**Product: wheeled, height-adjustable trailer support stand**

**Who needs it and why**
- Haulage yards and loading docks that load uncoupled semi-trailers.
- When a forklift drives into the nose, the trailer can tip over its landing legs. The stand waits under the nose and stops this.
- It need not lift the trailer.

**Use**
- One person wheels it in, tips it upright under the trailer, sets the height and locks it. There is no power supply.
- The operator works it standing, and can see that it is locked before loading starts.
- It must not roll or tip while it is being set.

**What it meets**
- Flat trailer undersides, 1100 to 1300 mm above ground.
- Firm, level concrete.

**Targets**
- Holds 40 t, static, spread along its contact face.
- Flat contact face of at least 750 x 100 mm.
- The nose drops no more than 50 mm before the stand takes the load, at any height in the range.
- Hand force to unlock: 100 N at most.
- Mass: 90 kg at most.
- Plan size in storage: within 950 x 900 mm.

**Environment**
- Outdoors all year. Rain must run out.
- Easy to see in a busy yard.

**Business**
- About 600 a year, built in batches.
- Middle-priced trade equipment: cost matters, but the load rating comes first.
- Processes and suppliers are open.

The designer's answer:

## What the brief turns into

The 40 t asked is 392 kN. The trailer does not need lifting, so height setting and load carrying can be separate: something light raises the top, and something solid takes the trailer.

The lowest height follows from tipping the stand upright under the trailer. The beam's front corner lies √(348² + 785²) = 859 mm from the axle. On 450 mm wheels it peaks at 1084 mm, so a stand 1025 mm high just comes up under an 1100 mm floor. A stroke of 319 mm takes it to 1344 mm.

## Raising, locking and holding

| Choice | Alternative | Why it loses |
|---|---|---|
| One central column | Two legs | Two locks to set alike; one missed lock puts the load on one side |
| Gas spring and cross pin | Screw | 275 mm of rise at 6 mm pitch is 46 turns |
| | Hydraulic ram | Its seals would hold the trailer, and no lifting is needed |
| Flat pin, 50 x 20 mm | Round pin of equal bending strength, 32 mm | With the same rung and play the pitch grows to 57 mm, and the worst drop grows with it |
| Closed beam | Open channel | About 1250 MPa at the post's face |

A 120 x 120 x 5 mm outer post slides over a 100 x 100 x 6 mm inner post. The pin passes through windows in the outer post and one of eight slots in the inner post, 45 mm apart.

The gas spring gives 570 N against about 468 N of top weight. At -20 °C it gives only about 570 x 253 / 293 = 492 N, so the force it needs to lift the top against friction in the cold has still to be worked out. It uses 359 mm of its 365 mm stroke, including 40 mm below the lowest locked position. Its rod points down, which keeps the seal wet.

## A pin that cannot be pulled by accident

The windows are 28 mm high and the pin is 20 mm. At rest the gas spring presses the windows' lower edges up against the pin and pinches it. A foot on a side tread frees it. The treads end 174 mm from the centre, inside the base's 225 mm, so a foot there cannot tip the stand.

A lever then draws the pin 166 mm, which leaves its nose 5 mm clear of the slot plate. The slot in the lever's foot takes up the difference between arc and straight line. The return spring pulls about 509 N when the lever is thrown, so the hand needs 509 x 57 / 366 = 79 N before friction. With the pin home, the spring still holds it with 255 x 44 / 464 = 24 N.

Under load the window tops come down on the pin:

- Pin shear: 392 000 / (2 x 50 x 20) = 196 MPa.
- Pin bending: 196 000 x 16 / 3333 = 941 MPa, if both slot plates share the load.
- Rung between slots: 196 000 / (2 x 21 x 15) = 311 MPa in shear.

These call for 450 HB wear plate in the pin, slot plates and window plates. The slot plates are 15 mm thick and let into the inner post's walls. A bevel on the rear plate's foot leads the pin up into the lowest slot after the top has been trodden right down.

## Spreading 40 t over the floor and the ground

The beam is a folded 6 mm channel closed by a belly plate, 844 x 140 mm, and shallower toward its ends. With the load spread, the moment at the post's face is 464 N/mm x 362² / 2 = 30.4 kNm. The plain section would reach about 395 MPa. Doublers of 5 mm inside top and belly bring it to 30.4 kNm / 110.5 cm³ = 275 MPa. The beam's plates are of 700 MPa steel, whose bends of 12 mm inside radius leave 104 mm of the top flat. Diaphragms stand directly over the post's side walls.

The inner post carries 392 000 / 2163 = 181 MPa on average. Four diagonal ribs spread its foot over a 10 mm base plate with a raised front lip.

## Wheels that stay out of the way

The 450 mm wheels hang 15 mm clear when the stand is upright, so it cannot roll. Tipped back about 17 degrees over its rear edge, it comes onto them.

## Making 600 a year

Batches of this size suit laser-cut plate, stock tube and welding fixtures, without dedicated press tools.

| Pieces | Material | Process and what it asks |
|---|---|---|
| Base plate | S235, 10 mm | Laser, press brake; a 60 mm lip for the die |
| Cheeks, ribs, gussets, treads, pin lugs, cap, pads | S355 plate | Laser; few thicknesses |
| Beam, belly plate, doublers, diaphragms | 700 MPa cold-forming steel, 5 to 8 mm | Laser, press brake; 12 mm inside radius, little weld heat |
| Inner and outer posts | Square tube, the inner of 700 MPa steel, the outer S355 | Saw, mill; rounded corners in the openings |
| Slot and window plates | 450 HB plate | Laser, preheat for welding; slot plates' feet ground |
| Locking pin | 450 HB plate, 20 mm | Laser, nose milled |
| Pin guide, spring anchor | S235, 4 mm | Laser; end wall folded |
| Pivot bracket | S235 rectangular tube | Saw, mill, drill |
| Lever, in two tubes | S355 tube, 30 x 3 mm | Press flats on tube ends, drill; the foot's slot milled |
| Handle arms, sleeves, spigots | S235 tube | Bend, saw, drill |
| Cross tube | S355 tube | Saw, drill |
| Holder bar, top lug | S355 flat, 30 x 12 mm | Saw, drill, tap |
| Lever weight | S235 round bar | Saw |
| Axles | S355 bar | Turn, cross-drill |
| Return spring | Spring steel | Coil, form hooks |
| Pivot bush, lug bush | S235; C45 | Saw, tumble, zinc plate |

The structure is powder coated red. Wheels, grips, gas spring and fasteners are bought.

## Building it round a hidden gas spring

1. Weld slot plates, holder bar and cap to the inner post, then weld that to the base with ribs, cheeks, gussets and axles.
2. Fit out the open beam, close it with the belly plate, and weld on the outer post and its fittings.
3. Coat the weldments and grease the slides.
4. Drop in the gas spring and screw its lower eye through a hole in the inner post's side. Lower the top over it and fit the upper screw from behind the beam.
5. Push the top down. Fit pin and lever: the nose goes into the rear window while the tail passes over the guide's end wall, which stands only 10 mm above the guide's floor. In use the lever pulls above that wall, and so keeps the tail down behind it. Then fit return spring, handles, grips and wheels.

## Check against the brief

| Target | Verdict |
|---|---|
| Undersides 1100 to 1300 mm | Met: 1084 mm while tipping, 1344 mm at full height |
| 40 t | To be tested. At this load the beam's middle, with the gas spring's hole in its belly, reaches about 337 MPa. I estimate local peaks of 375 to 470 MPa in the inner post by the slot plates' welds, so a first stand needs a proof load of 60 t. There the pin's bending sum gives 941 x 1.5 = 1412 MPa, above the roughly 1200 MPa yield of 450 HB plate, so a thicker pin, or how far this one stays bent, must be worked out before that test. In S355 the beam would be only 355 / 337 = 1.05 times from yield, and the peaks beyond it, so the beam's plates and the inner post are of 700 MPa steel, about 1.5 times even the peaks; it costs more, folds wider and softens if welded too hot |
| Contact face 750 x 100 mm | Met: 844 x 104 mm flat |
| Drop of 50 mm at most | To be tested: 35 + 8 + 4 = 47 mm at worst. The pin's tapered nose finds a slot only within 10 mm of the locked height. Otherwise the top must be trodden down, by up to 35 mm, to the next slot, and it then sinks 12 mm under load. In windows 55 mm high it would sink 39 mm, 74 mm in all, so they are 28 mm high. A first stand must show that the nose does catch a slot 10 mm low |
| Hand force 100 N | To be tested: 79 N plus friction, about 85 to 90 N. With 28 mm windows the foot must meanwhile hold the top within 8 + 4 = 12 mm, or it pinches the pin from above; to be tested too |
| Mass 90 kg | Missed. I aimed for 86 kg, but the pieces add up to about 100 kg: top 48, base 45, wheels 7. 10 kg must come out: how much thinner the beam can be in the stronger steel, and the base plate while it still spreads 40 t over the concrete, has to be worked out. The gas spring must be weakened by the weight that the top loses. If that falls short, would the buyer take 100 kg? |
| Plan 950 x 900 mm | Met: 844 x 802 mm |
| Does not roll or tip | Met: wheels 15 mm clear. 100 N on the lever at full height gives 125 Nm, against at least 981 N x 0.22 m = 216 Nm |
| Lock visible | Missed: the pin's nose stands 40 mm out of the front window plate, but the column hides it from behind, so the operator has to look from the side. A flag driven by the pin must show at the handlebar when the pin is fully home: how it reaches up there past the lever, and shows only at the end of the pin's travel, has to be worked out. The model that follows has neither this flag nor the lower mass yet, and both hold up its release |
| One person, standing, no power | Worked by lever and tread. Tipping needs about 981 x 0.22 / 0.94 = 230 N at the grips; to be tested |
| Rain, visibility | Rain missed: there are drain holes and notches, but up to 5 mm of water stays in the beam round the belly doubler, so the belly needs holes just beyond the doubler's ends. Red coat; how well it shows in a busy yard, and coat life, to be tested |
| Cost | Not costed; the price at 600 a year has to be worked out before release |

These limits remain, and the hazards among them stay open:

- Two chassis rails on the beam's tips would give about 71 kNm and 800 MPa in its middle, too much even for the 700 MPa steel, so the load must be spread or near the middle. A marking on the beam must say so; the model has none yet.
- Asphalt and gravel are excluded.
- Between slots the stand is not locked. The operator must tread it down and, until the flag is there to show the lock, look for the pin's nose.
- Hard bumps while wheeling may shift the pin, so it needs a look afterwards, and a catch for the lever has to be designed.
- The gas spring pushes harder when compressed, about 750 N. Less the top's weight of 468 N, that leaves about 280 N for the foot to overcome.

design.py (build123d, millimetres) builds the pieces and their assembly, and ends with product, the parts list, where each made piece names the folder of its shop programs. Its other words: bodies: what moves as one, the first standing still; joins: how the copies of a body hold; joints: a tree, each at 0 in the pose drawn; after: joints that move first; holds_by: the pair that keeps a setting, or hand, or load; stops: copies that meet at the end of a range; loops: pins that close a linkage; springs: their two ends; order: each copy with the way it comes from, and how far; show: about six seconds of the product at work; set: formed after fitting; along: threaded on before the wire is fixed; carries: the load of its use; yearly: how many are made in a year; spec: the ratings, loads, sizes and flows of such a product.

FILE: design.py
"""Wheeled telescopic trailer support stand, 1025 to 1344 mm, 40 t; drawn at its lowest, locked."""
from math import atan, cos, degrees, pi, radians, sin, tan

from build123d import *


HEIGHT, STROKE = 1025, 319
PLATE, THIN = 6, 4  # the thicknesses of most small plates
WEEP_D = 10  # rain leaves the inner post, the beam and the pin's guide by such holes

# Base
BASE_T, BASE_R, BASE_W = 10, 15, 450  # thickness, inside bend radius, width over the cheeks
LIP_Y, LIP_L, LIP_ANGLE = -243, 60, 22
CHEEK_H, CHEEK_NOSE_Y, CHEEK_RISE, CHEEK_BACK, CHEEK_R, KNEE_R = 56, -233, 45, 80, 28, 70
CHEEK_NOSE_R = 15
DRAIN_D, DRAIN_YS = 22, (-230, 5)
RIB_H = 32
GUSSET_W, GUSSET_H, GUSSET_TIP, GUSSET_Y = 60, 190, 10, 250
CHEEK_X = BASE_W / 2 - PLATE

# Axles and wheels
AXLE_Y, AXLE_Z, AXLE_D, AXLE_PLAY, AXLE_L, AXLE_CHAMFER = 278, 240, 20, 0.2, 133, 1
COLLAR_D, COLLAR_L, SEAT_D = 32, 21, 20.3
WHEEL_D, TYRE_W, CROWN, RIM_D, RIM_T, HUB_D, HUB_L, END_PLAY = 450, 74, 4, 410, 8, 52, 96, 0.5
SPOKES, SPOKE_T, WEB_W, LIGHT_RS, LIGHT_ANGLE = 6, 4, 56, (24, 179), 22  # a light is an opening between two spokes
WASHER_D, WASHER_BORE, WASHER_T = 37, 21, 3  # ISO 7089 M20
SPLIT_HOLE, SPLIT_D, SPLIT_EYE, SPLIT_WRAP = 5, 4.5, 9, 55  # ISO 1234 5 x 32
WASHER_AT = COLLAR_L + HUB_L + 2 * END_PLAY
SPLIT_AT = WASHER_AT + WASHER_T + SPLIT_HOLE / 2

# Column
OUTER, OUTER_T, OUTER_R, OUTER_Z = 120, 5, 10, 82  # square hollow section to EN 10219; its seam lies on a side wall
INNER, INNER_T, INNER_R = 100, 6, 12
INNER_TOP, SLIDE_PLAY = 880, 2  # the play on each side takes up the tubes' tolerances and their coats
WINDOW_W, WINDOW_H, WINDOW_R, WINDOW_Z = 58, 28, 3, 90  # their height over the pin's adds to the drop under load
DOUBLER_W, DOUBLER_H, DOUBLER_T = 94, 90, 8
SLOTS, SLOT_PITCH, SLOT_W, SLOT_H = 8, 45, 56, 24
LADDER_W, LADDER_T, LADDER_R, LADDER_Z, LADDER_TOP = 76, 15, 6, 71, 495
ROOT_GAP = 1  # they are welded through the wall, and the beads are dressed below their faces
RAMP_T, RAMP_ANGLE = 4, 20  # a bevel at their foot faces back, and leads the pin's nose up from the post's wall when the top has been trodden to its stop
PAD_W, PAD_H, PAD_Z = 70, 60, 86  # guide pads in the outer post's mouth, where its seam is ground off
CAP_R, CAP_NOTCH, CAP_HOLE = 4, 78, 28  # the cap guides the outer post by its corners, and keeps the gas spring upright
TREAD_L, TREAD_W, TREAD_T, TREAD_R, TREAD_Z = 114, 116, 5, 10, 182
FACE = OUTER / 2 + DOUBLER_T  # outside of the window plates
SLIDE = OUTER - 2 * OUTER_T - 2 * SLIDE_PLAY  # over the cap and the slot plates, which are greased
PAD_T = (SLIDE - INNER) / 2
SINK = OUTER_Z - BASE_T - RIB_H  # the outer post comes down on the ribs

# Beam
BEAM_L, BEAM_W, BEAM_T, BEAM_R, BEAM_H, BEAM_END_H, BEAM_MID = 844, 140, 6, 12, 90, 50, 296
BELLY_W, BELLY_R = 132, 12  # as thick as the beam; a corner weld rounds each of its edges
BELLY_HOLE, BELLY_WEEP_X = 32, 100  # the gas spring passes through the belly
FLANGE_L, FLANGE_W, FLANGE_T = 290, 104, 5  # doublers inside the top and the belly, between the beam's bends
BAFFLE_T, BAFFLE_PLAY = 8, 1  # diaphragms lead the load from the beam's sides into the post's side walls
OUTER_TOP = HEIGHT - BEAM_H - BEAM_T
BEND_R = 5  # inside radius of the thin plates

# Locking pin and its guide
PIN_W, PIN_T, PIN_Y, NOSE_L, NOSE_W, NOSE_T = 50, 20, -108, 40, 26, 8
PIN_TRAVEL, TAIL_W, TAIL_L = 166, WINDOW_W - 1.5, 24  # the wide tail runs in the guide
SHANK_L, WAIST_W = 186, 36  # behind the post the pin bears no load, and is cut away for lightness
NOTCH_W, NOTCH_L = 14, 90  # takes the lever's foot when the top sinks onto the pin
LUG_R, LUG_GAP, LUG_Z = 13, 7.5, 124  # the lever pulls close to the pin's axis, so that the pin doesn't cock
STOP_L, STOP_Z = 20, 160  # the lugs' tall front ends
GUIDE_END, GUIDE_H, GUIDE_END_H, GUIDE_LEG = 368, 61, 14, 28  # the end is low, as the pin goes in over it
PIN_L = GUIDE_END - THIN - PIN_TRAVEL - PIN_Y
PIN_TOP, GUIDE_Z = WINDOW_Z + PIN_T, WINDOW_Z - THIN
SLOT_ZS = [PIN_TOP - SLOT_H + k * SLOT_PITCH for k in range(SLOTS)]  # their floors
TOP_SLOT_H = SLOT_H + STROKE - (SLOTS - 1) * SLOT_PITCH + 2  # taller, so that the pin also goes home at the gas spring's full length

# Lever; places along it count from the pivot
TUBE_D, TUBE_T = 30, 3
PIVOT_Y, PIVOT_Z, LEAN = 244, 577, 12.5
LEVER_TOP, LEVER_FOOT, FLAT_TOP, FLAT_LOW, FOOT_FLAT = 292, -483, 45, -68, -340
LEVER_SEAM = 20  # two tubes butt-welded inside the bracket, as only tube ends can be flattened
TRACK_TOP, TRACK_END = -351, -473
HOOK_D, HOOK_AT = 6, (-15, -58)
WEIGHT_L = 330  # a solid bar in the upper end takes the grip, and offsets the pin's weight when the stand is tipped
PLUG_D, PLUG_ATS = 10, (125, 260)  # it is plug-welded from behind
VENT_D, VENT_AT = 4, -295  # lets the closed tube breathe in the oven
BRACKET_W, BRACKET_H, BRACKET_T, BRACKET_R, BRACKET_END = 35, 65, 3, 6, 288
SPARE_D, SPARE_AT = 10, (24, 17)
FORK_Y = 206  # where the lever's slot in the bracket starts
PIVOT_BUSH = (18, 3.8, BRACKET_W - 2 * BRACKET_T - 0.5)  # diameter, wall, length; the bolt is drawn tight on it
LUG_BUSH, BUSH_PLAY = (12, 1.9, LUG_GAP - 0.3), 0.5  # clamped likewise; it runs in the lever's slot
ANCHOR_R, ANCHOR_Y, ANCHOR_Z = 9, 72, 483
SPRING_D = 18
SPRING_WIRE, SPRING_COILS, SPRING_FREE = 3.4, 32, 130  # it pulls
HOOK_SEAT = 0.9  # each loop is drawn so far off its hole's centre, against the near edge
PIVOT_HOLE, TRACK_W = PIVOT_BUSH[0] + BUSH_PLAY, LUG_BUSH[0] + BUSH_PLAY
FLAT_T, FLAT_W, RUN_OUT = 2 * TUBE_T, pi * (TUBE_D - TUBE_T) / 2 + TUBE_T, 1.2 * TUBE_D
LUG_Y = PIVOT_Y - (PIVOT_Z - LUG_Z) * tan(radians(LEAN))
SWING = LEAN + degrees(atan((LUG_Y + PIN_TRAVEL - PIVOT_Y) / (PIVOT_Z - LUG_Z)))

# Handlebar
BAR_Z, BAR_L, BAR_RISE, BAR_BOLT_XS = 741, 300, 35, (93, 136)
BAR_T = 4  # the cross tube's wall bears the bolts' squeeze
ARM_X, ARM_R, ARM_L = 336, 90, 268
SLEEVE_D, SLEEVE_T, SLEEVE_X, SLEEVE_L = 36, 2.6, 63, 110
SPIGOT_D, SPIGOT_T, SPIGOT_L = 23, 1.5, 160
GRIP_D, GRIP_L, GRIP_BORE, GRIP_BORE_L, GRIP_GAP = 31, 136, 22, 130, 6  # the bore is stretched on its spigot
DIAMONDS, DIAMOND_L, DIAMOND_H, DIAMOND_GAP = 8, 15, 0.6, 1.5
ARM_START = BAR_L / 2 + 1
SLEEVE_SAG, SPIGOT_SAG = (SLEEVE_D - TUBE_D) / 2 - SLEEVE_T, (TUBE_D - SPIGOT_D) / 2 - TUBE_T  # each lies against one side of its tube

# Gas spring 10/22 and its holders
GAS_L, GAS_STROKE, GAS_BODY, GAS_ROD, GAS_TUBE, GAS_PISTON = 834, 365, 418, 10, 22, 18
EYE_D, EYE_T, EYE_HOLE, EYE_END = 16, 10, 8.1, 24
GAS_TOP, ACCESS_D = 980, 24  # each eye's screw goes in by hand through such a hole, the upper one from behind the beam
HOLDER_W, HOLDER_T, HOLDER_PLAY, HOLDER_TIP = 30, 12, 0.5, 12  # flat bar, tapped for the screws, which are set with thread lock
SHOULDER_D, SHOULDER_L, SCREW_HEAD, SCREW_SOCKET, SCREW_THREAD, SCREW_NECK = 8, 12, (13, 5.5), (4, 3.3), (6, 11), (4.6, 2.6)  # ISO 7379
TOP_LUG_L = HEIGHT - BEAM_T - FLANGE_T - GAS_TOP
GAS_FOOT = GAS_TOP - GAS_L + STROKE

# ISO 4017 bolts and ISO 7040 nuts: across flats, head, nut's hexagon, whole nut
HEX = {8: (13, 5.3, 6.8, 9.2), 10: (16, 6.4, 8.4, 11.4)}
M8_HOLE, M10_HOLE = 8.5, 10.5

UP = (Align.CENTER, Align.CENTER, Align.MIN)
DOWN = (Align.CENTER, Align.CENTER, Align.MAX)
FROM_EDGE = (Align.MIN, Align.CENTER)
FROM_FOOT = (Align.CENTER, Align.MIN)


def polar(length, angle):
    return Vector(length * cos(radians(angle)), length * sin(radians(angle)))


def bent_section(outside, thickness, radius):
    """The edge of a bent plate, from the corners of its outer face; all bends turn left."""
    with BuildSketch() as section:
        with BuildLine():
            FilletPolyline(*outside, radius=radius + thickness)
            offset(amount=thickness, side=Side.LEFT)
        make_face()
    return section.sketch


def box_section(width, height, wall, radius):
    with BuildSketch() as section:
        RectangleRounded(width, height, radius)
        RectangleRounded(width - 2 * wall, height - 2 * wall, radius - wall, mode=Mode.SUBTRACT)
    return section.sketch


def tube_section(d, wall):
    with BuildSketch() as section:
        Circle(d / 2)
        Circle(d / 2 - wall, mode=Mode.SUBTRACT)
    return section.sketch


# The cheek's two slopes touch a circle round the axle and meet at APEX.
APEX = Vector(AXLE_Y, AXLE_Z) + polar(CHEEK_R / sin(radians(CHEEK_BACK - CHEEK_RISE) / 2), (CHEEK_BACK + CHEEK_RISE) / 2)
HEEL_Y = APEX.X - APEX.Y / tan(radians(CHEEK_BACK))
LIP_TIP = Vector(LIP_Y, 0) + polar(LIP_L, 180 - LIP_ANGLE)
RIB_START = (INNER / 2 - INNER_R) * 2**0.5 + INNER_R


def make_base_plate():
    with BuildPart() as base:
        with BuildSketch(Plane.YZ):
            add(bent_section([LIP_TIP, (LIP_Y, 0), (HEEL_Y, 0)], BASE_T, BASE_R))
        extrude(amount=CHEEK_X, both=True)
        Hole(WEEP_D / 2)
    return base.part


def make_cheek():
    knee = (APEX.X - (APEX.Y - CHEEK_H) / tan(radians(CHEEK_RISE)), CHEEK_H)
    with BuildSketch() as drain:
        Circle(DRAIN_D / 2)
        Rectangle(2 * DRAIN_D, DRAIN_D, align=FROM_FOOT, mode=Mode.INTERSECT)
    with BuildPart() as cheek:
        with BuildSketch() as side:
            Polygon((LIP_Y, 0), (HEEL_Y, 0), APEX, knee, (CHEEK_NOSE_Y, CHEEK_H), LIP_TIP + polar(BASE_T, 90 - LIP_ANGLE), LIP_TIP, align=None)
            for corner, radius in ((APEX, CHEEK_R), (knee, KNEE_R), ((CHEEK_NOSE_Y, CHEEK_H), CHEEK_NOSE_R), ((LIP_Y, 0), BASE_R + BASE_T)):
                fillet(side.vertices().sort_by_distance(corner)[0], radius)
            with Locations(*[(y, BASE_T) for y in DRAIN_YS]):
                add(drain.sketch, mode=Mode.SUBTRACT)
            with Locations((AXLE_Y, AXLE_Z)):
                Circle(SEAT_D / 2, mode=Mode.SUBTRACT)
        extrude(amount=PLATE)
    return cheek.part


def make_rib():
    with BuildPart() as rib:
        with BuildSketch():
            Rectangle(CHEEK_X * 2**0.5 - PLATE / 2 - RIB_START, RIB_H, align=Align.MIN)
        extrude(amount=PLATE)
    return rib.part


def make_gusset():
    with BuildPart() as gusset:
        with BuildSketch():
            Polygon((0, 0), (GUSSET_W, 0), (GUSSET_W, GUSSET_TIP), (GUSSET_TIP, GUSSET_H), (0, GUSSET_H), align=None)
        extrude(amount=THIN)
    return gusset.part


def make_axle():
    with BuildPart() as axle:
        with Locations((0, 0, -PLATE)):  # stub, welded into the cheek
            Cylinder(AXLE_D / 2, PLATE, align=UP)
        Cylinder(COLLAR_D / 2, COLLAR_L, align=UP)
        Cylinder((AXLE_D - AXLE_PLAY) / 2, AXLE_L, align=UP)
        chamfer(axle.faces().sort_by(Axis.Z)[-1].edges(), AXLE_CHAMFER)
        with Locations(Location((0, 0, SPLIT_AT), (90, 0, 0))):
            Hole(SPLIT_HOLE / 2)
    return axle.part


def make_inner_post():
    with BuildPart() as post:
        with BuildSketch(Plane.XY.offset(BASE_T)):
            add(box_section(INNER, INNER, INNER_T, INNER_R))
        extrude(amount=INNER_TOP - BASE_T)
        with BuildSketch(Plane.XZ), Locations((0, LADDER_Z)):
            RectangleRounded(LADDER_W + 2 * ROOT_GAP, LADDER_TOP + ROOT_GAP - LADDER_Z, LADDER_R, align=FROM_FOOT)
        extrude(amount=INNER, both=True, mode=Mode.SUBTRACT)
        with BuildSketch(Plane.YZ), Locations((0, GAS_FOOT)):
            Circle(ACCESS_D / 2)
        extrude(amount=INNER, mode=Mode.SUBTRACT)
    return post.part


def make_slot_plate():
    """Its y is the height over the floor."""
    with BuildPart() as plate:
        with BuildSketch():
            with Locations((0, LADDER_Z)):
                RectangleRounded(LADDER_W, LADDER_TOP - LADDER_Z, LADDER_R, align=FROM_FOOT)
            with Locations(*[(0, z) for z in SLOT_ZS[:-1]]):
                RectangleRounded(SLOT_W, SLOT_H, WINDOW_R, align=FROM_FOOT, mode=Mode.SUBTRACT)
            with Locations((0, SLOT_ZS[-1])):
                RectangleRounded(SLOT_W, TOP_SLOT_H, WINDOW_R, align=FROM_FOOT, mode=Mode.SUBTRACT)
            with Locations((-(SHOULDER_L + HOLDER_T) / 2, GAS_FOOT - HOLDER_W / 2)):  # the holder bar is plug-welded here
                Rectangle(HOLDER_T + HOLDER_PLAY, HOLDER_W + HOLDER_PLAY, align=FROM_FOOT, mode=Mode.SUBTRACT)
        extrude(amount=LADDER_T)
        with BuildSketch(Plane.YZ), Locations((LADDER_Z, 0)):
            Polygon((0, 0), (RAMP_T / tan(radians(RAMP_ANGLE)), 0), (0, RAMP_T), align=None)
        extrude(amount=LADDER_W, both=True, mode=Mode.SUBTRACT)
    return plate.part


def make_post_cap():
    with BuildPart() as cap:
        with BuildSketch():
            RectangleRounded(SLIDE, SLIDE, CAP_R)
            with PolarLocations((INNER - INNER_T) / 2, 4):  # clear of the guide pads and the seam
                Rectangle(SLIDE, CAP_NOTCH, align=FROM_EDGE, mode=Mode.SUBTRACT)
            Circle(CAP_HOLE / 2, mode=Mode.SUBTRACT)
        extrude(amount=PLATE)
    return cap.part


def make_holder_bar():
    with BuildPart() as bar:
        Box(INNER, HOLDER_W, HOLDER_T, align=DOWN)
        Hole(SCREW_THREAD[0] / 2)
    return bar.part


def make_outer_post():
    with BuildPart() as post:
        with BuildSketch(Plane.XY.offset(OUTER_Z)):
            add(box_section(OUTER, OUTER, OUTER_T, OUTER_R))
        extrude(amount=OUTER_TOP - OUTER_Z)
        with BuildSketch(Plane.XZ), Locations((0, WINDOW_Z + WINDOW_H / 2)):
            RectangleRounded(WINDOW_W, WINDOW_H, WINDOW_R)
        extrude(amount=OUTER, both=True, mode=Mode.SUBTRACT)
    return post.part


def make_guide_pad():
    with BuildPart() as pad:
        with BuildSketch():
            RectangleRounded(PAD_W, PAD_H, WINDOW_R, align=FROM_FOOT)
        extrude(amount=PAD_T)
    return pad.part


def make_window_plate():
    with BuildPart() as plate:
        with BuildSketch():
            with Locations((0, DOUBLER_H / 2)):
                RectangleRounded(DOUBLER_W, DOUBLER_H, WINDOW_R)
            with Locations((0, WINDOW_Z - OUTER_Z + WINDOW_H / 2)):
                RectangleRounded(WINDOW_W, WINDOW_H, WINDOW_R, mode=Mode.SUBTRACT)
        extrude(amount=DOUBLER_T)
    return plate.part


BEAM_EDGE = [(-BEAM_L / 2, -BEAM_END_H), (-BEAM_MID / 2, -BEAM_H), (BEAM_MID / 2, -BEAM_H), (BEAM_L / 2, -BEAM_END_H)]


def make_beam():
    with BuildPart() as beam:
        with BuildSketch(Plane.YZ):
            add(bent_section([(BEAM_W / 2, -BEAM_H), (BEAM_W / 2, 0), (-BEAM_W / 2, 0), (-BEAM_W / 2, -BEAM_H)], BEAM_T, BEAM_R))
        extrude(amount=BEAM_L / 2, both=True)
        with BuildSketch(Plane.XZ):
            Polygon(*BEAM_EDGE, (BEAM_L / 2, 0), (-BEAM_L / 2, 0), align=None)
        extrude(amount=BEAM_W, both=True, mode=Mode.INTERSECT)
        with BuildSketch(Plane.XZ), Locations((0, GAS_TOP - HEIGHT)):
            Circle(ACCESS_D / 2)
        extrude(amount=-BEAM_W, mode=Mode.SUBTRACT)
    return beam.part


def belly_holes():
    with BuildSketch() as holes:
        Circle(BELLY_HOLE / 2)
        with GridLocations(2 * BELLY_WEEP_X, 0, 2, 1):
            Circle(WEEP_D / 2)
    return holes.sketch


def make_belly_plate():
    with BuildPart() as belly:
        with BuildSketch(Plane.XZ):
            add(bent_section([(x, z - BEAM_T) for x, z in BEAM_EDGE], BEAM_T, BELLY_R))
        extrude(amount=BELLY_W / 2, both=True)
        extrude(belly_holes(), amount=-2 * BEAM_H, mode=Mode.SUBTRACT)
    return belly.part


def make_top_doubler():
    with BuildPart() as doubler:
        with BuildSketch():
            RectangleRounded(FLANGE_L, FLANGE_W, BEND_R)
        extrude(amount=FLANGE_T)
    return doubler.part


def make_belly_doubler():
    with BuildPart() as doubler:
        add(make_top_doubler())
        extrude(belly_holes(), amount=FLANGE_T, mode=Mode.SUBTRACT)
    return doubler.part


def make_diaphragm():
    with BuildPart() as diaphragm:
        with BuildSketch() as side:
            Rectangle(BEAM_W - 2 * BEAM_T - BAFFLE_PLAY, BEAM_H - BEAM_T - 2 * FLANGE_T, align=FROM_FOOT)
            fillet(side.vertices(), BEAM_R)  # clear of the beam's bends
        extrude(amount=BAFFLE_T)
    return diaphragm.part


def make_top_lug():
    """Its mitred end leads the gas spring's eye in front of the hole."""
    with BuildPart() as lug:
        with BuildSketch(Plane.XZ):
            Polygon((-TOP_LUG_L, 0), (-TOP_LUG_L, -HOLDER_T), (HOLDER_TIP + HOLDER_T, -HOLDER_T), (HOLDER_TIP, 0), align=None)
        extrude(amount=HOLDER_W / 2, both=True)
        Hole(SCREW_THREAD[0] / 2)
    return lug.part


def make_spring_anchor():
    with BuildPart() as anchor:
        with BuildSketch():
            Circle(ANCHOR_R)
            Rectangle(ANCHOR_Y - OUTER / 2, 2 * ANCHOR_R, align=(Align.MAX, Align.CENTER))
            Circle(HOOK_D / 2, mode=Mode.SUBTRACT)
        extrude(amount=THIN)
    return anchor.part


def make_tread():
    with BuildPart() as tread:
        with BuildSketch() as plan:
            Rectangle(TREAD_L, TREAD_W, align=FROM_EDGE)
            fillet(plan.vertices().group_by(Axis.X)[-1], TREAD_R)
        extrude(amount=TREAD_T)
    return tread.part


def make_guide_floor():
    with BuildPart() as floor:
        with BuildSketch() as plan:
            Rectangle(GUIDE_END - THIN - FACE, WINDOW_W, align=FROM_EDGE)
            fillet(plan.vertices().group_by(Axis.X)[-1], BEND_R)
            with Locations((GUIDE_END - GUIDE_LEG - FACE, 0)):
                Circle(WEEP_D / 2, mode=Mode.SUBTRACT)
        extrude(amount=THIN)
    return floor.part


def make_guide_side():
    length = GUIDE_END - GUIDE_LEG - FACE
    with BuildPart() as side:
        with BuildSketch():
            Polygon((0, 0), (length, 0), (length, GUIDE_END_H), (0, GUIDE_H), align=None)
        extrude(amount=THIN)
    return side.part


def make_guide_end():
    half = WINDOW_W / 2 + THIN
    with BuildPart() as end:
        with BuildSketch():
            add(bent_section([(half, -GUIDE_LEG), (half, 0), (-half, 0), (-half, -GUIDE_LEG)], THIN, BEND_R))
        extrude(amount=GUIDE_END_H)
    return end.part


def pin_outline(length, width, tip):
    """The pin from above or from the side, its nose at the origin."""
    with BuildSketch() as outline:
        Polygon((0, -tip / 2), (NOSE_L, -width / 2), (length, -width / 2), (length, width / 2), (NOSE_L, width / 2), (0, tip / 2), align=None)
    return outline.sketch


def pin_plan():
    with BuildSketch() as plan:
        add(pin_outline(SHANK_L, PIN_W, NOSE_W))
        with Locations((SHANK_L, 0)):
            Rectangle(PIN_L - SHANK_L, WAIST_W, align=FROM_EDGE)
        with Locations((PIN_L - TAIL_L / 2, 0)):
            RectangleRounded(TAIL_L, TAIL_W, BEND_R)
        with Locations((PIN_L, 0)):
            SlotOverall(2 * NOTCH_L, NOTCH_W, mode=Mode.SUBTRACT)
    return plan.sketch

def make_locking_pin():
    with BuildPart() as pin:
        with BuildSketch():
            add(pin_plan())
        extrude(amount=PIN_T / 2, both=True)
        with BuildSketch(Plane.XZ):
            add(pin_outline(PIN_L, PIN_T, NOSE_T))
        extrude(amount=PIN_W, both=True, mode=Mode.INTERSECT)
    return pin.part


def make_pin_lug():
    """Its front edge meets the rear window plate and stops the pin."""
    eye = Vector(LUG_Y - FACE, LUG_Z - PIN_TOP)
    with BuildPart() as lug:
        with BuildSketch() as side:
            Rectangle(eye.X + LUG_R, eye.Y + LUG_R, align=Align.MIN)
            Rectangle(STOP_L, STOP_Z - PIN_TOP, align=Align.MIN)
            fillet([corner for corner in side.vertices() if corner.X > 1 and corner.Y > 1], LUG_R / 2)
            with Locations(eye):
                Circle(M8_HOLE / 2, mode=Mode.SUBTRACT)
        extrude(amount=PLATE)
    return lug.part

def make_pivot_bracket():
    """Along y, with the pivot at the origin."""
    with BuildPart() as bracket:
        with BuildSketch(Plane.XZ.offset(PIVOT_Y - BRACKET_END)):
            add(box_section(BRACKET_W, BRACKET_H, BRACKET_T, BRACKET_R))
        extrude(amount=BRACKET_END - OUTER / 2)
        with BuildSketch(), Locations((0, BRACKET_END - PIVOT_Y)):
            SlotOverall(2 * (BRACKET_END - FORK_Y), LUG_GAP, rotation=90)
        extrude(amount=BRACKET_H, both=True, mode=Mode.SUBTRACT)
        with BuildSketch(Plane.YZ):
            Circle(M10_HOLE / 2)
            with Locations(SPARE_AT):
                Circle(SPARE_D / 2)
        extrude(amount=BRACKET_W, both=True, mode=Mode.SUBTRACT)
    return bracket.part


def flattened_end(end, shoulder):
    """A tube along z, pressed shut from its end to the shoulder."""
    round_at = shoulder + (RUN_OUT if shoulder > end else -RUN_OUT)
    with BuildPart() as flat:
        with BuildSketch(Plane.XY.offset(end)):
            SlotOverall(FLAT_W, FLAT_T, rotation=90)
        extrude(amount=shoulder - end)
        for wall, mode in ((0, Mode.ADD), (TUBE_T, Mode.SUBTRACT)):
            with BuildSketch(Plane.XY.offset(shoulder)):
                SlotOverall(FLAT_W - 2 * wall, max(FLAT_T - 2 * wall, 0.1), rotation=90)
            with BuildSketch(Plane.XY.offset(round_at)):
                SlotOverall(TUBE_D - 2 * wall + 0.01, TUBE_D - 2 * wall, rotation=90)
            loft(mode=mode)
    return flat.part


def make_upper_lever():
    with BuildPart() as lever:
        add(flattened_end(LEVER_SEAM, FLAT_TOP))
        with BuildSketch(Plane.XY.offset(FLAT_TOP + RUN_OUT)):
            add(tube_section(TUBE_D, TUBE_T))
        extrude(amount=LEVER_TOP - FLAT_TOP - RUN_OUT)
        with BuildSketch(Plane.XZ), Locations(*[(0, at) for at in PLUG_ATS]):
            Circle(PLUG_D / 2)
        extrude(amount=-TUBE_D, mode=Mode.SUBTRACT)
    return lever.part


def make_lower_lever():
    with BuildPart() as lever:
        add(flattened_end(LEVER_SEAM, FLAT_LOW))
        with BuildSketch(Plane.XY.offset(FOOT_FLAT + RUN_OUT)):
            add(tube_section(TUBE_D, TUBE_T))
        extrude(amount=FLAT_LOW - FOOT_FLAT - 2 * RUN_OUT)
        add(flattened_end(LEVER_FOOT, FOOT_FLAT))
        with BuildSketch(Plane.YZ):
            Circle(PIVOT_HOLE / 2)
            with Locations(HOOK_AT):
                Circle(HOOK_D / 2)
            with Locations((0, (TRACK_TOP + TRACK_END) / 2)):
                SlotOverall(TRACK_TOP - TRACK_END, TRACK_W, rotation=90)
        extrude(amount=FLAT_T, both=True, mode=Mode.SUBTRACT)
        with BuildSketch(Plane.YZ), Locations((0, VENT_AT)):
            Circle(VENT_D / 2)
        extrude(amount=-TUBE_D, mode=Mode.SUBTRACT)
    return lever.part


def bush(d, wall, length):
    with BuildPart() as sleeve:
        with BuildSketch():
            add(tube_section(d, wall))
        extrude(amount=length / 2, both=True)
    return sleeve.part


def make_pivot_bush():
    return bush(*PIVOT_BUSH)


def make_lug_bush():
    return bush(*LUG_BUSH)


LEVER_AT = Location((0, PIVOT_Y, PIVOT_Z), (-LEAN, 0, 0))
HOOK_HOLES = Vector(0, ANCHOR_Y, ANCHOR_Z), (LEVER_AT * Pos(0, *HOOK_AT)).position
SPRING_WAY = (HOOK_HOLES[1] - HOOK_HOLES[0]).normalized()
ANCHOR, HOOK = HOOK_HOLES[0] + SPRING_WAY * HOOK_SEAT, HOOK_HOLES[1] - SPRING_WAY * HOOK_SEAT
SPRING_L = round((HOOK - ANCHOR).length, 1)


def make_return_spring():
    with BuildPart() as spring:
        with BuildSketch():
            add(tube_section(SPRING_D, SPRING_WIRE))
        extrude(amount=SPRING_L)
    return spring.part


def drilled_tube(d, wall, start, length, holes):
    with BuildPart() as tube:
        with BuildSketch(Plane.YZ.offset(start)):
            add(tube_section(d, wall))
        extrude(amount=length)
        with Locations(*[(x, 0) for x in holes]):
            Hole(M8_HOLE / 2)
    return tube.part


def make_cross_tube():
    return drilled_tube(TUBE_D, BAR_T, -BAR_L / 2, BAR_L, [side * x for side in (-1, 1) for x in BAR_BOLT_XS])


def make_handle_sleeve():
    return drilled_tube(SLEEVE_D, SLEEVE_T, SLEEVE_X, SLEEVE_L, BAR_BOLT_XS)


def make_handle_arm():
    with BuildPart() as arm:
        with BuildLine():
            FilletPolyline((ARM_START, 0), (ARM_X, 0), (ARM_X, ARM_L), radius=ARM_R)
        with BuildSketch(Plane.YZ.offset(ARM_START)):
            add(tube_section(TUBE_D, TUBE_T))
        sweep()
    return arm.part


def make_grip_spigot():
    """The grip's mouth is at the origin."""
    with BuildPart() as spigot:
        with BuildSketch(Plane.XY.offset(GRIP_BORE_L)):
            add(tube_section(SPIGOT_D, SPIGOT_T))
        extrude(amount=-SPIGOT_L)
    return spigot.part


def make_lever_weight():
    """The grip's mouth is at the origin."""
    with BuildPart() as weight:
        with Locations((0, 0, GRIP_BORE_L)):
            Cylinder(SPIGOT_D / 2, WEIGHT_L, align=DOWN)
    return weight.part


def make_grip():
    core, rows = GRIP_D / 2 - DIAMOND_H, int(2 * GRIP_BORE_L / DIAMOND_L) - 1
    across, along = (pi * 2 * core / DIAMONDS - DIAMOND_GAP) / 2, (DIAMOND_L - DIAMOND_GAP) / 2
    with BuildPart() as diamond:
        with BuildSketch(Plane.YZ.offset(core - 2)):
            Polygon((across, 0), (0, along), (-across, 0), (0, -along), align=None)
        extrude(amount=core)
        Cylinder(GRIP_D / 2, DIAMOND_L, rotation=(0, 0, 180), mode=Mode.INTERSECT)
    with BuildPart() as grip:
        Cylinder(core, GRIP_L, align=UP)
        fillet(grip.faces().sort_by(Axis.Z)[-1].edges(), GRIP_L - GRIP_BORE_L)
        with Locations(*[Location((0, 0, (row + 1) * DIAMOND_L / 2), (0, 0, (k + row / 2) * 360 / DIAMONDS)) for row in range(rows) for k in range(DIAMONDS)]):
            add(diamond.part)
        Cylinder(GRIP_BORE / 2, GRIP_BORE_L, align=UP, mode=Mode.SUBTRACT)
    return grip.part


def make_wheel_centre():
    """Six spoke walls; the sectors between them are closed on the two faces in turn, and pierced."""
    rim, pitch = RIM_D / 2 - RIM_T, 360 / SPOKES
    with BuildPart() as web:
        with BuildSketch(Plane.XZ):
            Polygon((HUB_D / 2 - 1, 1 - HUB_L / 2), (rim + 1, -WEB_W / 2), (rim + 1, WEB_W / 2), (HUB_D / 2 - 1, HUB_L / 2 - 1), align=None)
        revolve()
    with BuildSketch() as sector:
        with Locations((SPOKE_T, 0)):
            Polygon((0, 0), polar(RIM_D, -pitch / 2), polar(RIM_D, pitch / 2), align=None)
    with BuildSketch() as light:
        Polygon((LIGHT_RS[0], 0), polar(RIM_D / 2, -LIGHT_ANGLE), (RIM_D, 0), polar(RIM_D / 2, LIGHT_ANGLE), align=None)
        Circle(LIGHT_RS[1], mode=Mode.INTERSECT)
        fillet([corner for corner in light.vertices() if abs(corner.Y) > 1], 2 * SPOKE_T)
        fillet(light.vertices().sort_by(Axis.X)[0], SPOKE_T)
    with BuildPart() as centre:
        add(web.part)
        for turn, skin in ((0, SPOKE_T), (pitch, -SPOKE_T)):
            with BuildPart(mode=Mode.SUBTRACT):
                with BuildSketch(), PolarLocations(0, SPOKES // 2, turn):
                    add(sector.sketch)
                extrude(amount=HUB_L, both=True)
                add(web.part.moved(Pos(0, 0, -skin)), mode=Mode.INTERSECT)
        with BuildSketch(), PolarLocations(0, SPOKES):
            add(light.sketch)
        extrude(amount=HUB_L, both=True, mode=Mode.SUBTRACT)
        with BuildSketch():
            add(tube_section(RIM_D, RIM_T))
        extrude(amount=TYRE_W / 2, both=True)
        Cylinder(HUB_D / 2, HUB_L)
        Hole(AXLE_D / 2)
    return centre.part


def make_wheel_tyre():
    shoulder, half = WHEEL_D / 2 - CROWN, TYRE_W / 2
    with BuildPart() as tyre:
        with BuildSketch(Plane.XZ) as section:
            with BuildLine():
                Polyline((shoulder, half), (RIM_D / 2, half), (RIM_D / 2, -half), (shoulder, -half))
                ThreePointArc((shoulder, -half), (WHEEL_D / 2, 0), (shoulder, half))
            make_face()
            fillet(section.vertices().group_by(Axis.X)[-1], 2 * CROWN)
        revolve()
    return tyre.part


def gas_spring_eye():
    """A flat eye at the origin, its hole along x and its neck toward +z."""
    with BuildPart() as eye:
        with BuildSketch(Plane.YZ):
            Circle(EYE_D / 2)
            Rectangle(0.8 * EYE_D, EYE_END, align=(Align.CENTER, Align.MIN))
            Circle(EYE_HOLE / 2, mode=Mode.SUBTRACT)
        extrude(amount=EYE_T / 2, both=True)
    return eye.part


def make_gas_spring_tube():
    with BuildPart() as tube:
        add(gas_spring_eye())
        with Locations((0, 0, EYE_END)):
            Cylinder(GAS_TUBE / 2, GAS_BODY, align=UP)
        with Locations((0, 0, EYE_END + EYE_T)):
            Cylinder(GAS_PISTON / 2 + 0.1, GAS_STROKE + EYE_T, align=UP, mode=Mode.SUBTRACT)
            Cylinder(GAS_ROD / 2 + 0.1, GAS_BODY, align=UP, mode=Mode.SUBTRACT)
    return tube.part


def make_gas_spring_rod():
    piston = GAS_L - GAS_STROKE - EYE_END - 2 * EYE_T  # it meets the rod's guide at full stroke
    with BuildPart() as rod:
        add(gas_spring_eye())
        with Locations((0, 0, EYE_END)):
            Cylinder(GAS_ROD / 2, piston - EYE_END, align=UP)
        with Locations((0, 0, piston)):
            Cylinder(GAS_PISTON / 2, EYE_T, align=UP)
    return rod.part


def hexagon(flats, height):
    with BuildPart() as body:
        with BuildSketch():
            RegularPolygon(flats / 2, 6, major_radius=False)
        extrude(amount=height)
        Cone(flats / 2 + height * 3**0.5, flats / 2, height, align=UP, mode=Mode.INTERSECT)
    return body.part


def make_bolt(d, length):
    with BuildPart() as bolt:
        add(hexagon(*HEX[d][:2]))
        Cylinder(d / 2, length, align=DOWN)
    return bolt.part


def make_nut(d):
    flats, _, height, whole = HEX[d]
    with BuildPart() as nut:
        add(hexagon(flats, height))
        Cylinder(0.45 * flats, whole, align=UP)
        Hole(d / 2)
    return nut.part


def make_eye_screw():
    """The shoulder ends at the origin, and the thread points down."""
    with BuildPart() as screw:
        Cylinder(SHOULDER_D / 2, SHOULDER_L, align=UP)
        with Locations((0, 0, SHOULDER_L)):
            Cylinder(SCREW_HEAD[0] / 2, SCREW_HEAD[1], align=UP)
        with BuildSketch(screw.faces().sort_by(Axis.Z)[-1]):
            RegularPolygon(SCREW_SOCKET[0] / 2, 6, major_radius=False)
        extrude(amount=-SCREW_SOCKET[1], mode=Mode.SUBTRACT)
        with Locations((0, 0, -SCREW_THREAD[1])):
            Cylinder(SCREW_NECK[0] / 2, SCREW_THREAD[1], align=UP)
            Cylinder(SCREW_THREAD[0] / 2, SCREW_THREAD[1] - SCREW_NECK[1], align=UP)
    return screw.part


def make_axle_washer():
    with BuildPart() as washer:
        Cylinder(WASHER_D / 2, WASHER_T, align=UP)
        Hole(WASHER_BORE / 2)
    return washer.part


def make_split_pin():
    """Through an axle along y at the origin, its legs bent back round it."""
    leg, seat = SPLIT_D / 2, AXLE_D / 2
    with BuildPart() as pin:
        with BuildSketch(Plane.XZ):
            add(tube_section(2 * (seat + leg), leg))
            Polygon((0, 0), polar(2 * AXLE_D, -90 - SPLIT_WRAP), polar(2 * AXLE_D, SPLIT_WRAP - 90), align=None, mode=Mode.INTERSECT)
            with Locations((0, seat + SPLIT_EYE / 2 - 0.4)):
                add(tube_section(SPLIT_EYE, leg))
        extrude(amount=0.8 * leg, both=True)
        Cylinder(leg, AXLE_D + leg)
    return pin.part


def upright(x, y=0, z=0):
    """A plate standing fore and aft, its thickness toward +x."""
    return Pos(x, y, z) * Plane.YZ.location


def pair(gap, thickness):
    """Where two such plates start, with this gap between them."""
    return gap / 2, -gap / 2 - thickness


if __name__ == "__main__":
    turns = [Rot(0, 0, angle) for angle in (0, 90, 180, 270)]
    axles = [Location((side * BASE_W / 2, AXLE_Y, AXLE_Z), (0, side * 90, 0)) for side in (1, -1)]
    wheels = [axle * Location((0, 0, COLLAR_L + END_PLAY + HUB_L / 2), (0, 0, turn)) for axle, turn in zip(axles, (15, 65))]
    bar = Location((0, OUTER / 2 + TUBE_D / 2, BAR_Z), (BAR_RISE, 0, 0))
    arms = [bar, bar * Rot(0, 180, 0)]
    sleeves = [bar * Location((0, 0, -SLEEVE_SAG), (0, turn, 0)) for turn in (0, 180)]
    grips = [arm * Location((ARM_X + SPIGOT_SAG, ARM_L + 1, 0), (-90, 0, 0)) for arm in arms] + [LEVER_AT * Pos(0, SPIGOT_SAG, LEVER_TOP + GRIP_GAP)]
    bar_bolts = [sleeves[0] * Pos(side * x, 0) for side in (1, -1) for x in BAR_BOLT_XS]
    shoulders = [upright(-SHOULDER_L / 2, 0, GAS_FOOT), Location((0, -SHOULDER_L / 2, GAS_TOP), (-90, 0, 90))]
    pivot, lug_bolt = upright(0, PIVOT_Y, PIVOT_Z), upright(0, LUG_Y, LUG_Z)
    lug_grip, flip = LUG_GAP / 2 + PLATE, Rot(180, 0, 0)
    grip, wheel_centre, nut_8 = make_grip(), make_wheel_centre(), make_nut(8)

    assembly = Compound(children=[
        make_base_plate(),  # Base plate-1
        *[upright(x) * make_cheek() for x in pair(2 * CHEEK_X, PLATE)],  # Cheek
        *[turn * Rot(0, 0, 45) * Location((RIB_START, PLATE / 2, BASE_T), (90, 0, 0)) * make_rib() for turn in turns],  # Rib
        *[Location((side * CHEEK_X, GUSSET_Y - side * THIN / 2, BASE_T), (90, 90 + side * 90, 0)) * make_gusset() for side in (1, -1)],  # Gusset
        *[axle * make_axle() for axle in axles],  # Axle
        make_inner_post(),  # Inner post-1
        *[Location((0, y, 0), (90, 0, 0)) * make_slot_plate() for y in (LADDER_T - SLIDE / 2, SLIDE / 2)],  # Slot plate
        shoulders[0] * make_holder_bar(),  # Holder bar-1
        Pos(0, 0, INNER_TOP) * make_post_cap(),  # Post cap-1
        make_outer_post(),  # Outer post-1
        *[turn * upright(OUTER_T - OUTER / 2, 0, PAD_Z) * make_guide_pad() for turn in turns[::2]],  # Guide pad
        Pos(0, 0, HEIGHT) * make_beam(),  # Beam-1
        Pos(0, 0, HEIGHT) * make_belly_plate(),  # Belly plate-1
        Pos(0, 0, HEIGHT - BEAM_T - FLANGE_T) * make_top_doubler(),  # Top doubler-1
        Pos(0, 0, HEIGHT - BEAM_H) * make_belly_doubler(),  # Belly doubler-1
        *[upright(x, BAFFLE_PLAY / 2, HEIGHT - BEAM_H + FLANGE_T) * make_diaphragm() for x in pair(OUTER - OUTER_T - BAFFLE_T, BAFFLE_T)],  # Diaphragm
        shoulders[1] * make_top_lug(),  # Top lug-1
        *[turn * Location((0, -OUTER / 2, OUTER_Z), (90, 0, 0)) * make_window_plate() for turn in turns[::2]],  # Window plate
        *[turn * Pos(OUTER / 2, 0, TREAD_Z) * make_tread() for turn in turns[::2]],  # Tread
        Location((0, FACE, GUIDE_Z), (0, 0, 90)) * make_guide_floor(),  # Guide floor-1
        *[upright(x, FACE, GUIDE_Z) * make_guide_side() for x in pair(WINDOW_W, THIN)],  # Guide side
        Pos(0, GUIDE_END, GUIDE_Z) * make_guide_end(),  # Guide end-1
        Pos(0, PIVOT_Y, PIVOT_Z) * make_pivot_bracket(),  # Pivot bracket-1
        upright(-THIN / 2, ANCHOR_Y, ANCHOR_Z) * make_spring_anchor(),  # Spring anchor-1
        bar * make_cross_tube(),  # Cross tube-1
        *[place * make_handle_sleeve() for place in sleeves],  # Handle sleeve
        *[arm * make_handle_arm() for arm in arms],  # Handle arm
        *[place * make_grip_spigot() for place in grips[:2]],  # Grip spigot
        grips[2] * make_lever_weight(),  # Lever weight-1
        *[place * grip for place in grips],  # Grip
        Location((0, PIN_Y, WINDOW_Z + PIN_T / 2), (0, 0, 90)) * make_locking_pin(),  # Locking pin-1
        *[upright(x, FACE, PIN_TOP) * make_pin_lug() for x in pair(LUG_GAP, PLATE)],  # Pin lug
        LEVER_AT * make_upper_lever(),  # Upper lever-1
        LEVER_AT * make_lower_lever(),  # Lower lever-1
        Plane(ANCHOR, x_dir=(1, 0, 0), z_dir=SPRING_WAY).location * make_return_spring(),  # Return spring-1
        Location((0, 0, GAS_TOP), (180, 0, 90)) * make_gas_spring_tube(),  # Gas spring tube-1
        Pos(0, 0, GAS_FOOT) * make_gas_spring_rod(),  # Gas spring rod-1
        *[place * wheel_centre for place in wheels],  # Wheel centre
        *[place * make_wheel_tyre() for place in wheels],  # Wheel tyre
        *[axle * Pos(0, 0, WASHER_AT) * make_axle_washer() for axle in axles],  # Axle washer
        *[axle * Location((0, 0, SPLIT_AT), (-90, 0, 0)) * make_split_pin() for axle in axles],  # Split pin
        *[place * Pos(0, 0, SLEEVE_D / 2) * make_bolt(8, 50) for place in bar_bolts],  # Handle bolt
        *[place * flip * Pos(0, 0, SLEEVE_D / 2) * nut_8 for place in bar_bolts],  # Handle nut
        *[place * make_eye_screw() for place in shoulders],  # Eye screw
        pivot * make_pivot_bush(),  # Pivot bush-1
        lug_bolt * make_lug_bush(),  # Lug bush-1
        pivot * Pos(0, 0, BRACKET_W / 2) * make_bolt(10, 50),  # Pivot bolt-1
        pivot * flip * Pos(0, 0, BRACKET_W / 2) * make_nut(10),  # Pivot nut-1
        lug_bolt * Pos(0, 0, lug_grip) * make_bolt(8, 35),  # Lug bolt-1
        lug_bolt * flip * Pos(0, 0, lug_grip) * nut_8,  # Lug nut-1
    ])


def copies(name, *numbers):
    return [f"{name}-{n}" for n in numbers]


def welds(first, *others):
    """MIG welds, made in a fixture before coating."""
    return [[first, other, "weld"] for other in others]


def put(names, way, travel):
    return {"put": names.split(", "), "from": way, "travel": travel}


RED, S235, S355, S700, WEAR = "#cc1414 paint", "mild steel S235", "structural steel S355", "structural steel S700", "wear steel 450 HB"
MADE = {
    **dict.fromkeys(["Cheek", "Rib", "Gusset", "Axle", "Post cap", "Holder bar", "Outer post", "Guide pad", "Tread", "Pin lug", "Upper lever", "Lower lever", "Cross tube"], S355),
    **dict.fromkeys(["Inner post", "Belly plate", "Top doubler", "Belly doubler", "Diaphragm"], S700),
    **dict.fromkeys(["Base plate", "Guide floor", "Guide side", "Guide end", "Pivot bracket", "Spring anchor", "Handle sleeve", "Handle arm", "Grip spigot", "Lever weight"], S235),
    **dict.fromkeys(["Locking pin", "Window plate", "Slot plate"], WEAR),
    "Top lug": S355,
    "Beam": S700,  # the cold-forming grade S700MC, which folds to two thicknesses of radius
}
WHEEL = f"solid wheel {WHEEL_D} x {TYRE_W}, six spokes, bore {AXLE_D}, plain bearing, rubber, 150 kg"
GAS_SPRING = f"gas spring with eyes 10/22, stroke {GAS_STROKE}, length {GAS_L}, 570 N"
RIGHT, LEFT, BACK, FRONT, ABOVE, BELOW = [1, 0, 0], [-1, 0, 0], [0, 1, 0], [0, -1, 0], [0, 0, 1], [0, 0, -1]
ARM_WAY, BOLT_WAY, LEVER_WAY = ([0, cos(radians(a)), sin(radians(a))] for a in (BAR_RISE, BAR_RISE + 90, 90 - LEAN))

product = {
    "name": "Wheeled telescopic trailer support stand",
    "yearly": 600,

    "pieces": {
        **{name: {"folder": name.lower().replace(" ", "_"), "material": material, "finish": RED} for name, material in MADE.items()},
        "Pivot bush": {"folder": "pivot_bush", "material": S235, "finish": "zinc steel"},
        "Lug bush": {"folder": "lug_bush", "material": "steel C45", "finish": "zinc steel"},
        "Return spring": {"folder": "return_spring", "material": "spring steel", "finish": "zinc steel"},
        "Wheel centre": {"bought": WHEEL, "material": "PP", "finish": "black plastic"},
        "Wheel tyre": {"bought": WHEEL, "material": "rubber", "finish": "black rubber"},
        "Gas spring tube": {"bought": GAS_SPRING, "material": S235, "finish": "black paint", "grams": 320},
        "Gas spring rod": {"bought": GAS_SPRING, "material": "steel C45", "finish": "chrome", "grams": 280},
        "Grip": {"bought": f"push-on handle grip, bore {GRIP_BORE} x {GRIP_BORE_L}, diamond pattern", "material": "TPE", "finish": "#e03040 plastic", "grams": 50},
        "Axle washer": {"bought": "ISO7089 M20"},
        "Split pin": {"bought": "split pin ISO1234 5 x 32, legs bent round the axle", "material": "mild steel", "finish": "zinc steel", "set": True},
        "Handle bolt": {"bought": "ISO4017 M8x50"},
        "Handle nut": {"bought": "ISO7040 M8"},
        "Eye screw": {
            "bought": "shoulder screw 8 x 12, M6, ISO 7379, 12.9", "material": "alloy steel 12.9", "finish": "blackened steel", "grams": 12,
            "threads": [{"male": True, "d": SCREW_THREAD[0], "pitch": 1, "from": [0, 0, -SCREW_NECK[1]], "to": [0, 0, -SCREW_THREAD[1]]}],
        },
        "Pivot bolt": {"bought": "ISO4017 M10x50"},
        "Pivot nut": {"bought": "ISO7040 M10"},
        "Lug bolt": {"bought": "ISO4017 M8x35"},
        "Lug nut": {"bought": "ISO7040 M8"},
    },
    "bodies": {
        "base": ["Base plate-1"],
        "top": [
            "Outer post-1", "Beam-1", "Belly plate-1", "Top doubler-1", "Belly doubler-1", "Top lug-1", "Guide floor-1", "Guide end-1", "Pivot bracket-1", "Spring anchor-1", "Cross tube-1",
            "Return spring-1", "Gas spring tube-1", "Eye screw-2", "Pivot bush-1", "Pivot bolt-1", "Pivot nut-1",
            *[c for name in ("Diaphragm", "Guide pad", "Window plate", "Tread", "Guide side", "Handle sleeve", "Handle arm", "Grip spigot", "Grip") for c in copies(name, 1, 2)],
            *copies("Handle bolt", 1, 2, 3, 4), *copies("Handle nut", 1, 2, 3, 4),
        ],
        "lever": ["Lower lever-1", "Upper lever-1", "Lever weight-1", "Grip-3"],
        "pin": ["Locking pin-1", "Pin lug-1", "Pin lug-2", "Lug bush-1", "Lug bolt-1", "Lug nut-1"],
        "right wheel": ["Wheel centre-1", "Wheel tyre-1"],
        "left wheel": ["Wheel centre-2", "Wheel tyre-2"],
    },
    "joins": [
        *welds("Base plate-1", "Inner post-1", *copies("Cheek", 1, 2), *copies("Rib", 1, 2, 3, 4), *copies("Gusset", 1, 2)),
        *welds("Inner post-1", "Post cap-1", *copies("Rib", 1, 2, 3, 4), *copies("Slot plate", 1, 2)),
        *welds("Holder bar-1", *copies("Slot plate", 1, 2)),
        *welds("Cheek-1", "Axle-1", "Gusset-1", "Rib-1", "Rib-4"),
        *welds("Cheek-2", "Axle-2", "Gusset-2", "Rib-2", "Rib-3"),
        *welds("Beam-1", "Belly plate-1", "Top doubler-1", *copies("Diaphragm", 1, 2)),
        *welds("Top doubler-1", "Top lug-1", *copies("Diaphragm", 1, 2)),
        *welds("Belly plate-1", "Belly doubler-1"),
        *welds("Outer post-1", "Belly plate-1", "Pivot bracket-1", "Spring anchor-1", "Cross tube-1", *copies("Guide pad", 1, 2), *copies("Window plate", 1, 2), *copies("Tread", 1, 2)),
        *welds("Guide floor-1", "Window plate-2", "Guide end-1", *copies("Guide side", 1, 2)),
        *welds("Guide side-1", "Window plate-2", "Guide end-1"),
        *welds("Guide side-2", "Window plate-2", "Guide end-1"),
        *welds("Handle arm-1", "Handle sleeve-1", "Grip spigot-1"),
        *welds("Handle arm-2", "Handle sleeve-2", "Grip spigot-2"),
        *welds("Upper lever-1", "Lower lever-1", "Lever weight-1"),
        *welds("Locking pin-1", *copies("Pin lug", 1, 2)),
        *[[f"Grip-{n}", seat, "press"] for n, seat in ((1, "Grip spigot-1"), (2, "Grip spigot-2"), (3, "Lever weight-1"))],
    ],
    "joints": [
        # The gas spring lifts the top, and a foot on a tread sets it to the next slot down; the pin in that slot keeps the setting and takes the trailer
        {"name": "lift", "type": "slide", "on": "base", "moves": "top", "at": [0, 0, GAS_FOOT], "axis": ABOVE, "range": [-SINK, STROKE], "after": {"lever": SWING}, "holds_by": ["Locking pin-1", "Slot plate-2"]},
        {"name": "lever", "type": "hinge", "on": "top", "moves": "lever", "at": [0, PIVOT_Y, PIVOT_Z], "axis": RIGHT, "range": [0, SWING]},
        # Under a trailer the top sinks on its gas spring while the pin stays, so the pin also rises 8 mm in its windows and the lever leans 0.2 degrees past its 0
        {"name": "pin", "type": "slide", "on": "top", "moves": "pin", "at": [0, 0, WINDOW_Z + PIN_T / 2], "axis": BACK, "range": [0, PIN_TRAVEL]},
        *[{"name": name, "type": "hinge", "on": "base", "moves": name, "at": [side * (BASE_W / 2 + COLLAR_L + HUB_L / 2), AXLE_Y, AXLE_Z], "axis": RIGHT} for name, side in (("right wheel", 1), ("left wheel", -1))],
    ],
    "loops": [{"between": ["lever", "pin"], "type": "slot", "at": [0, LUG_Y, LUG_Z], "axis": RIGHT, "along": LEVER_WAY}],
    "stops": [
        {"joint": "lift", "at": -SINK, "between": ["Outer post-1", "Rib-1"]},
        {"joint": "lift", "at": STROKE, "between": ["Gas spring tube-1", "Gas spring rod-1"]},
        {"joint": "lever", "at": 0, "between": ["Pin lug-1", "Window plate-2"]},
        {"joint": "lever", "at": SWING, "between": ["Locking pin-1", "Guide end-1"]},
    ],
    "springs": [{"copy": "Return spring-1", "from": ["top", list(ANCHOR)], "to": ["lever", list(HOOK)]}],
    "order": [
        {"put": ["Base plate-1"]},
        {"group": "inner post", "steps": [{"put": ["Inner post-1"]}, put("Slot plate-1", FRONT, 30), put("Slot plate-2", BACK, 30), put("Holder bar-1", BACK, 120), put("Post cap-1", ABOVE, 30)]},
        put("@inner post", ABOVE, 50),
        put("Rib-1, Rib-4", RIGHT, 200),
        put("Rib-2, Rib-3", LEFT, 200),
        put("Cheek-1, Cheek-2", ABOVE, 60),
        put("Gusset-1, Gusset-2", BACK, 80),
        put("Axle-1", RIGHT, 30),
        put("Axle-2", LEFT, 30),
        {"group": "belly", "steps": [{"put": ["Belly plate-1"]}, put("Belly doubler-1", ABOVE, 60)]},
        {"group": "upper weldment", "steps": [
            {"put": ["Beam-1"]},
            put("Top doubler-1", BELOW, 100),
            put("Top lug-1", BELOW, 100),
            put("Diaphragm-1, Diaphragm-2", BELOW, 100),
            put("@belly", BELOW, 60),
            put("Outer post-1", BELOW, 30),
            put("Guide pad-1, Guide pad-2", BELOW, 80),
            put("Window plate-1", FRONT, 30),
            put("Window plate-2, Pivot bracket-1, Spring anchor-1, Cross tube-1", BACK, 30),
            put("Tread-1", RIGHT, 30),
            put("Tread-2", LEFT, 30),
            put("Guide floor-1", BACK, 30),
            put("Guide side-1, Guide side-2", BELOW, 80),
            put("Guide end-1", BACK, 50),
        ]},
        {"group": "lever", "steps": [{"put": ["Lower lever-1"]}, put("Upper lever-1", LEVER_WAY, 30), put("Lever weight-1", LEVER_WAY, 220), put("Pivot bush-1, Lug bush-1", RIGHT, 30)]},
        {"group": "lock", "steps": [{"put": ["Locking pin-1"]}, put("Pin lug-1, Pin lug-2", ABOVE, 30), put("@lever", LEVER_WAY, 80), put("Lug bolt-1", RIGHT, 60), put("Lug nut-1", LEFT, 40)]},
        *[{"group": f"handle {n}", "steps": [{"put": [f"Handle arm-{n}"]}, put(f"Handle sleeve-{n}", way, 40), put(f"Grip spigot-{n}", ARM_WAY, 50)]} for n, way in ((1, LEFT), (2, RIGHT))],
        put("Gas spring tube-1, Gas spring rod-1", ABOVE, 450),
        put("Eye screw-1", RIGHT, 80),
        # The top is hung on the gas spring at full length, and pushed down before the pin goes in
        put("@upper weldment", ABOVE, 950),
        put("Eye screw-2", BACK, 100),
        {"put": ["@lock"], "path": [[0, PIN_TRAVEL - 1, 0], [0, 0, GUIDE_END_H - THIN + 1], [0, 330, 0]]},
        put("Pivot bolt-1", RIGHT, 60),
        put("Pivot nut-1", LEFT, 30),
        put("Return spring-1", RIGHT, 80),
        put("@handle 1", RIGHT, 100),
        put("@handle 2", LEFT, 100),
        put("Handle bolt-1, Handle bolt-2, Handle bolt-3, Handle bolt-4", BOLT_WAY, 60),
        put("Handle nut-1, Handle nut-2, Handle nut-3, Handle nut-4", [-v for v in BOLT_WAY], 30),
        put("Grip-1, Grip-2", ARM_WAY, 140),
        put("Grip-3", LEVER_WAY, 140),
        *[step for n, way in ((1, RIGHT), (2, LEFT)) for step in (put(f"Wheel centre-{n}, Wheel tyre-{n}", way, 130), put(f"Axle washer-{n}", way, 30))],
        put("Split pin-1, Split pin-2", BACK, 40),
    ],
    "show": [
        {"move": {"lever": SWING}, "seconds": 0.8},
        {"move": {"lift": STROKE}, "seconds": 1.6},
        {"move": {"lever": 0}, "seconds": 0.8},
        {"move": {"lever": SWING}, "seconds": 0.8},
        {"move": {"lift": 0}, "seconds": 1.4},
        {"move": {"lever": 0}, "seconds": 0.6},
    ],
    # 40 t from a trailer's flat floor, spread over the whole beam, on firm ground
    "carries": [{"on": ["Beam-1"], "newtons": 392000}],
    "spec": {
        "size": [None, None, HEIGHT],
        "grams": 100000,
        "loads": [{"on": "Beam-1", "newtons": 392000, "way": BELOW}, {"on": "Tread-1", "newtons": 600, "way": BELOW}],
        "work": [{"drive": "lever", "by": "hand", "out": "pin", "travel": PIN_TRAVEL}],
    },
}
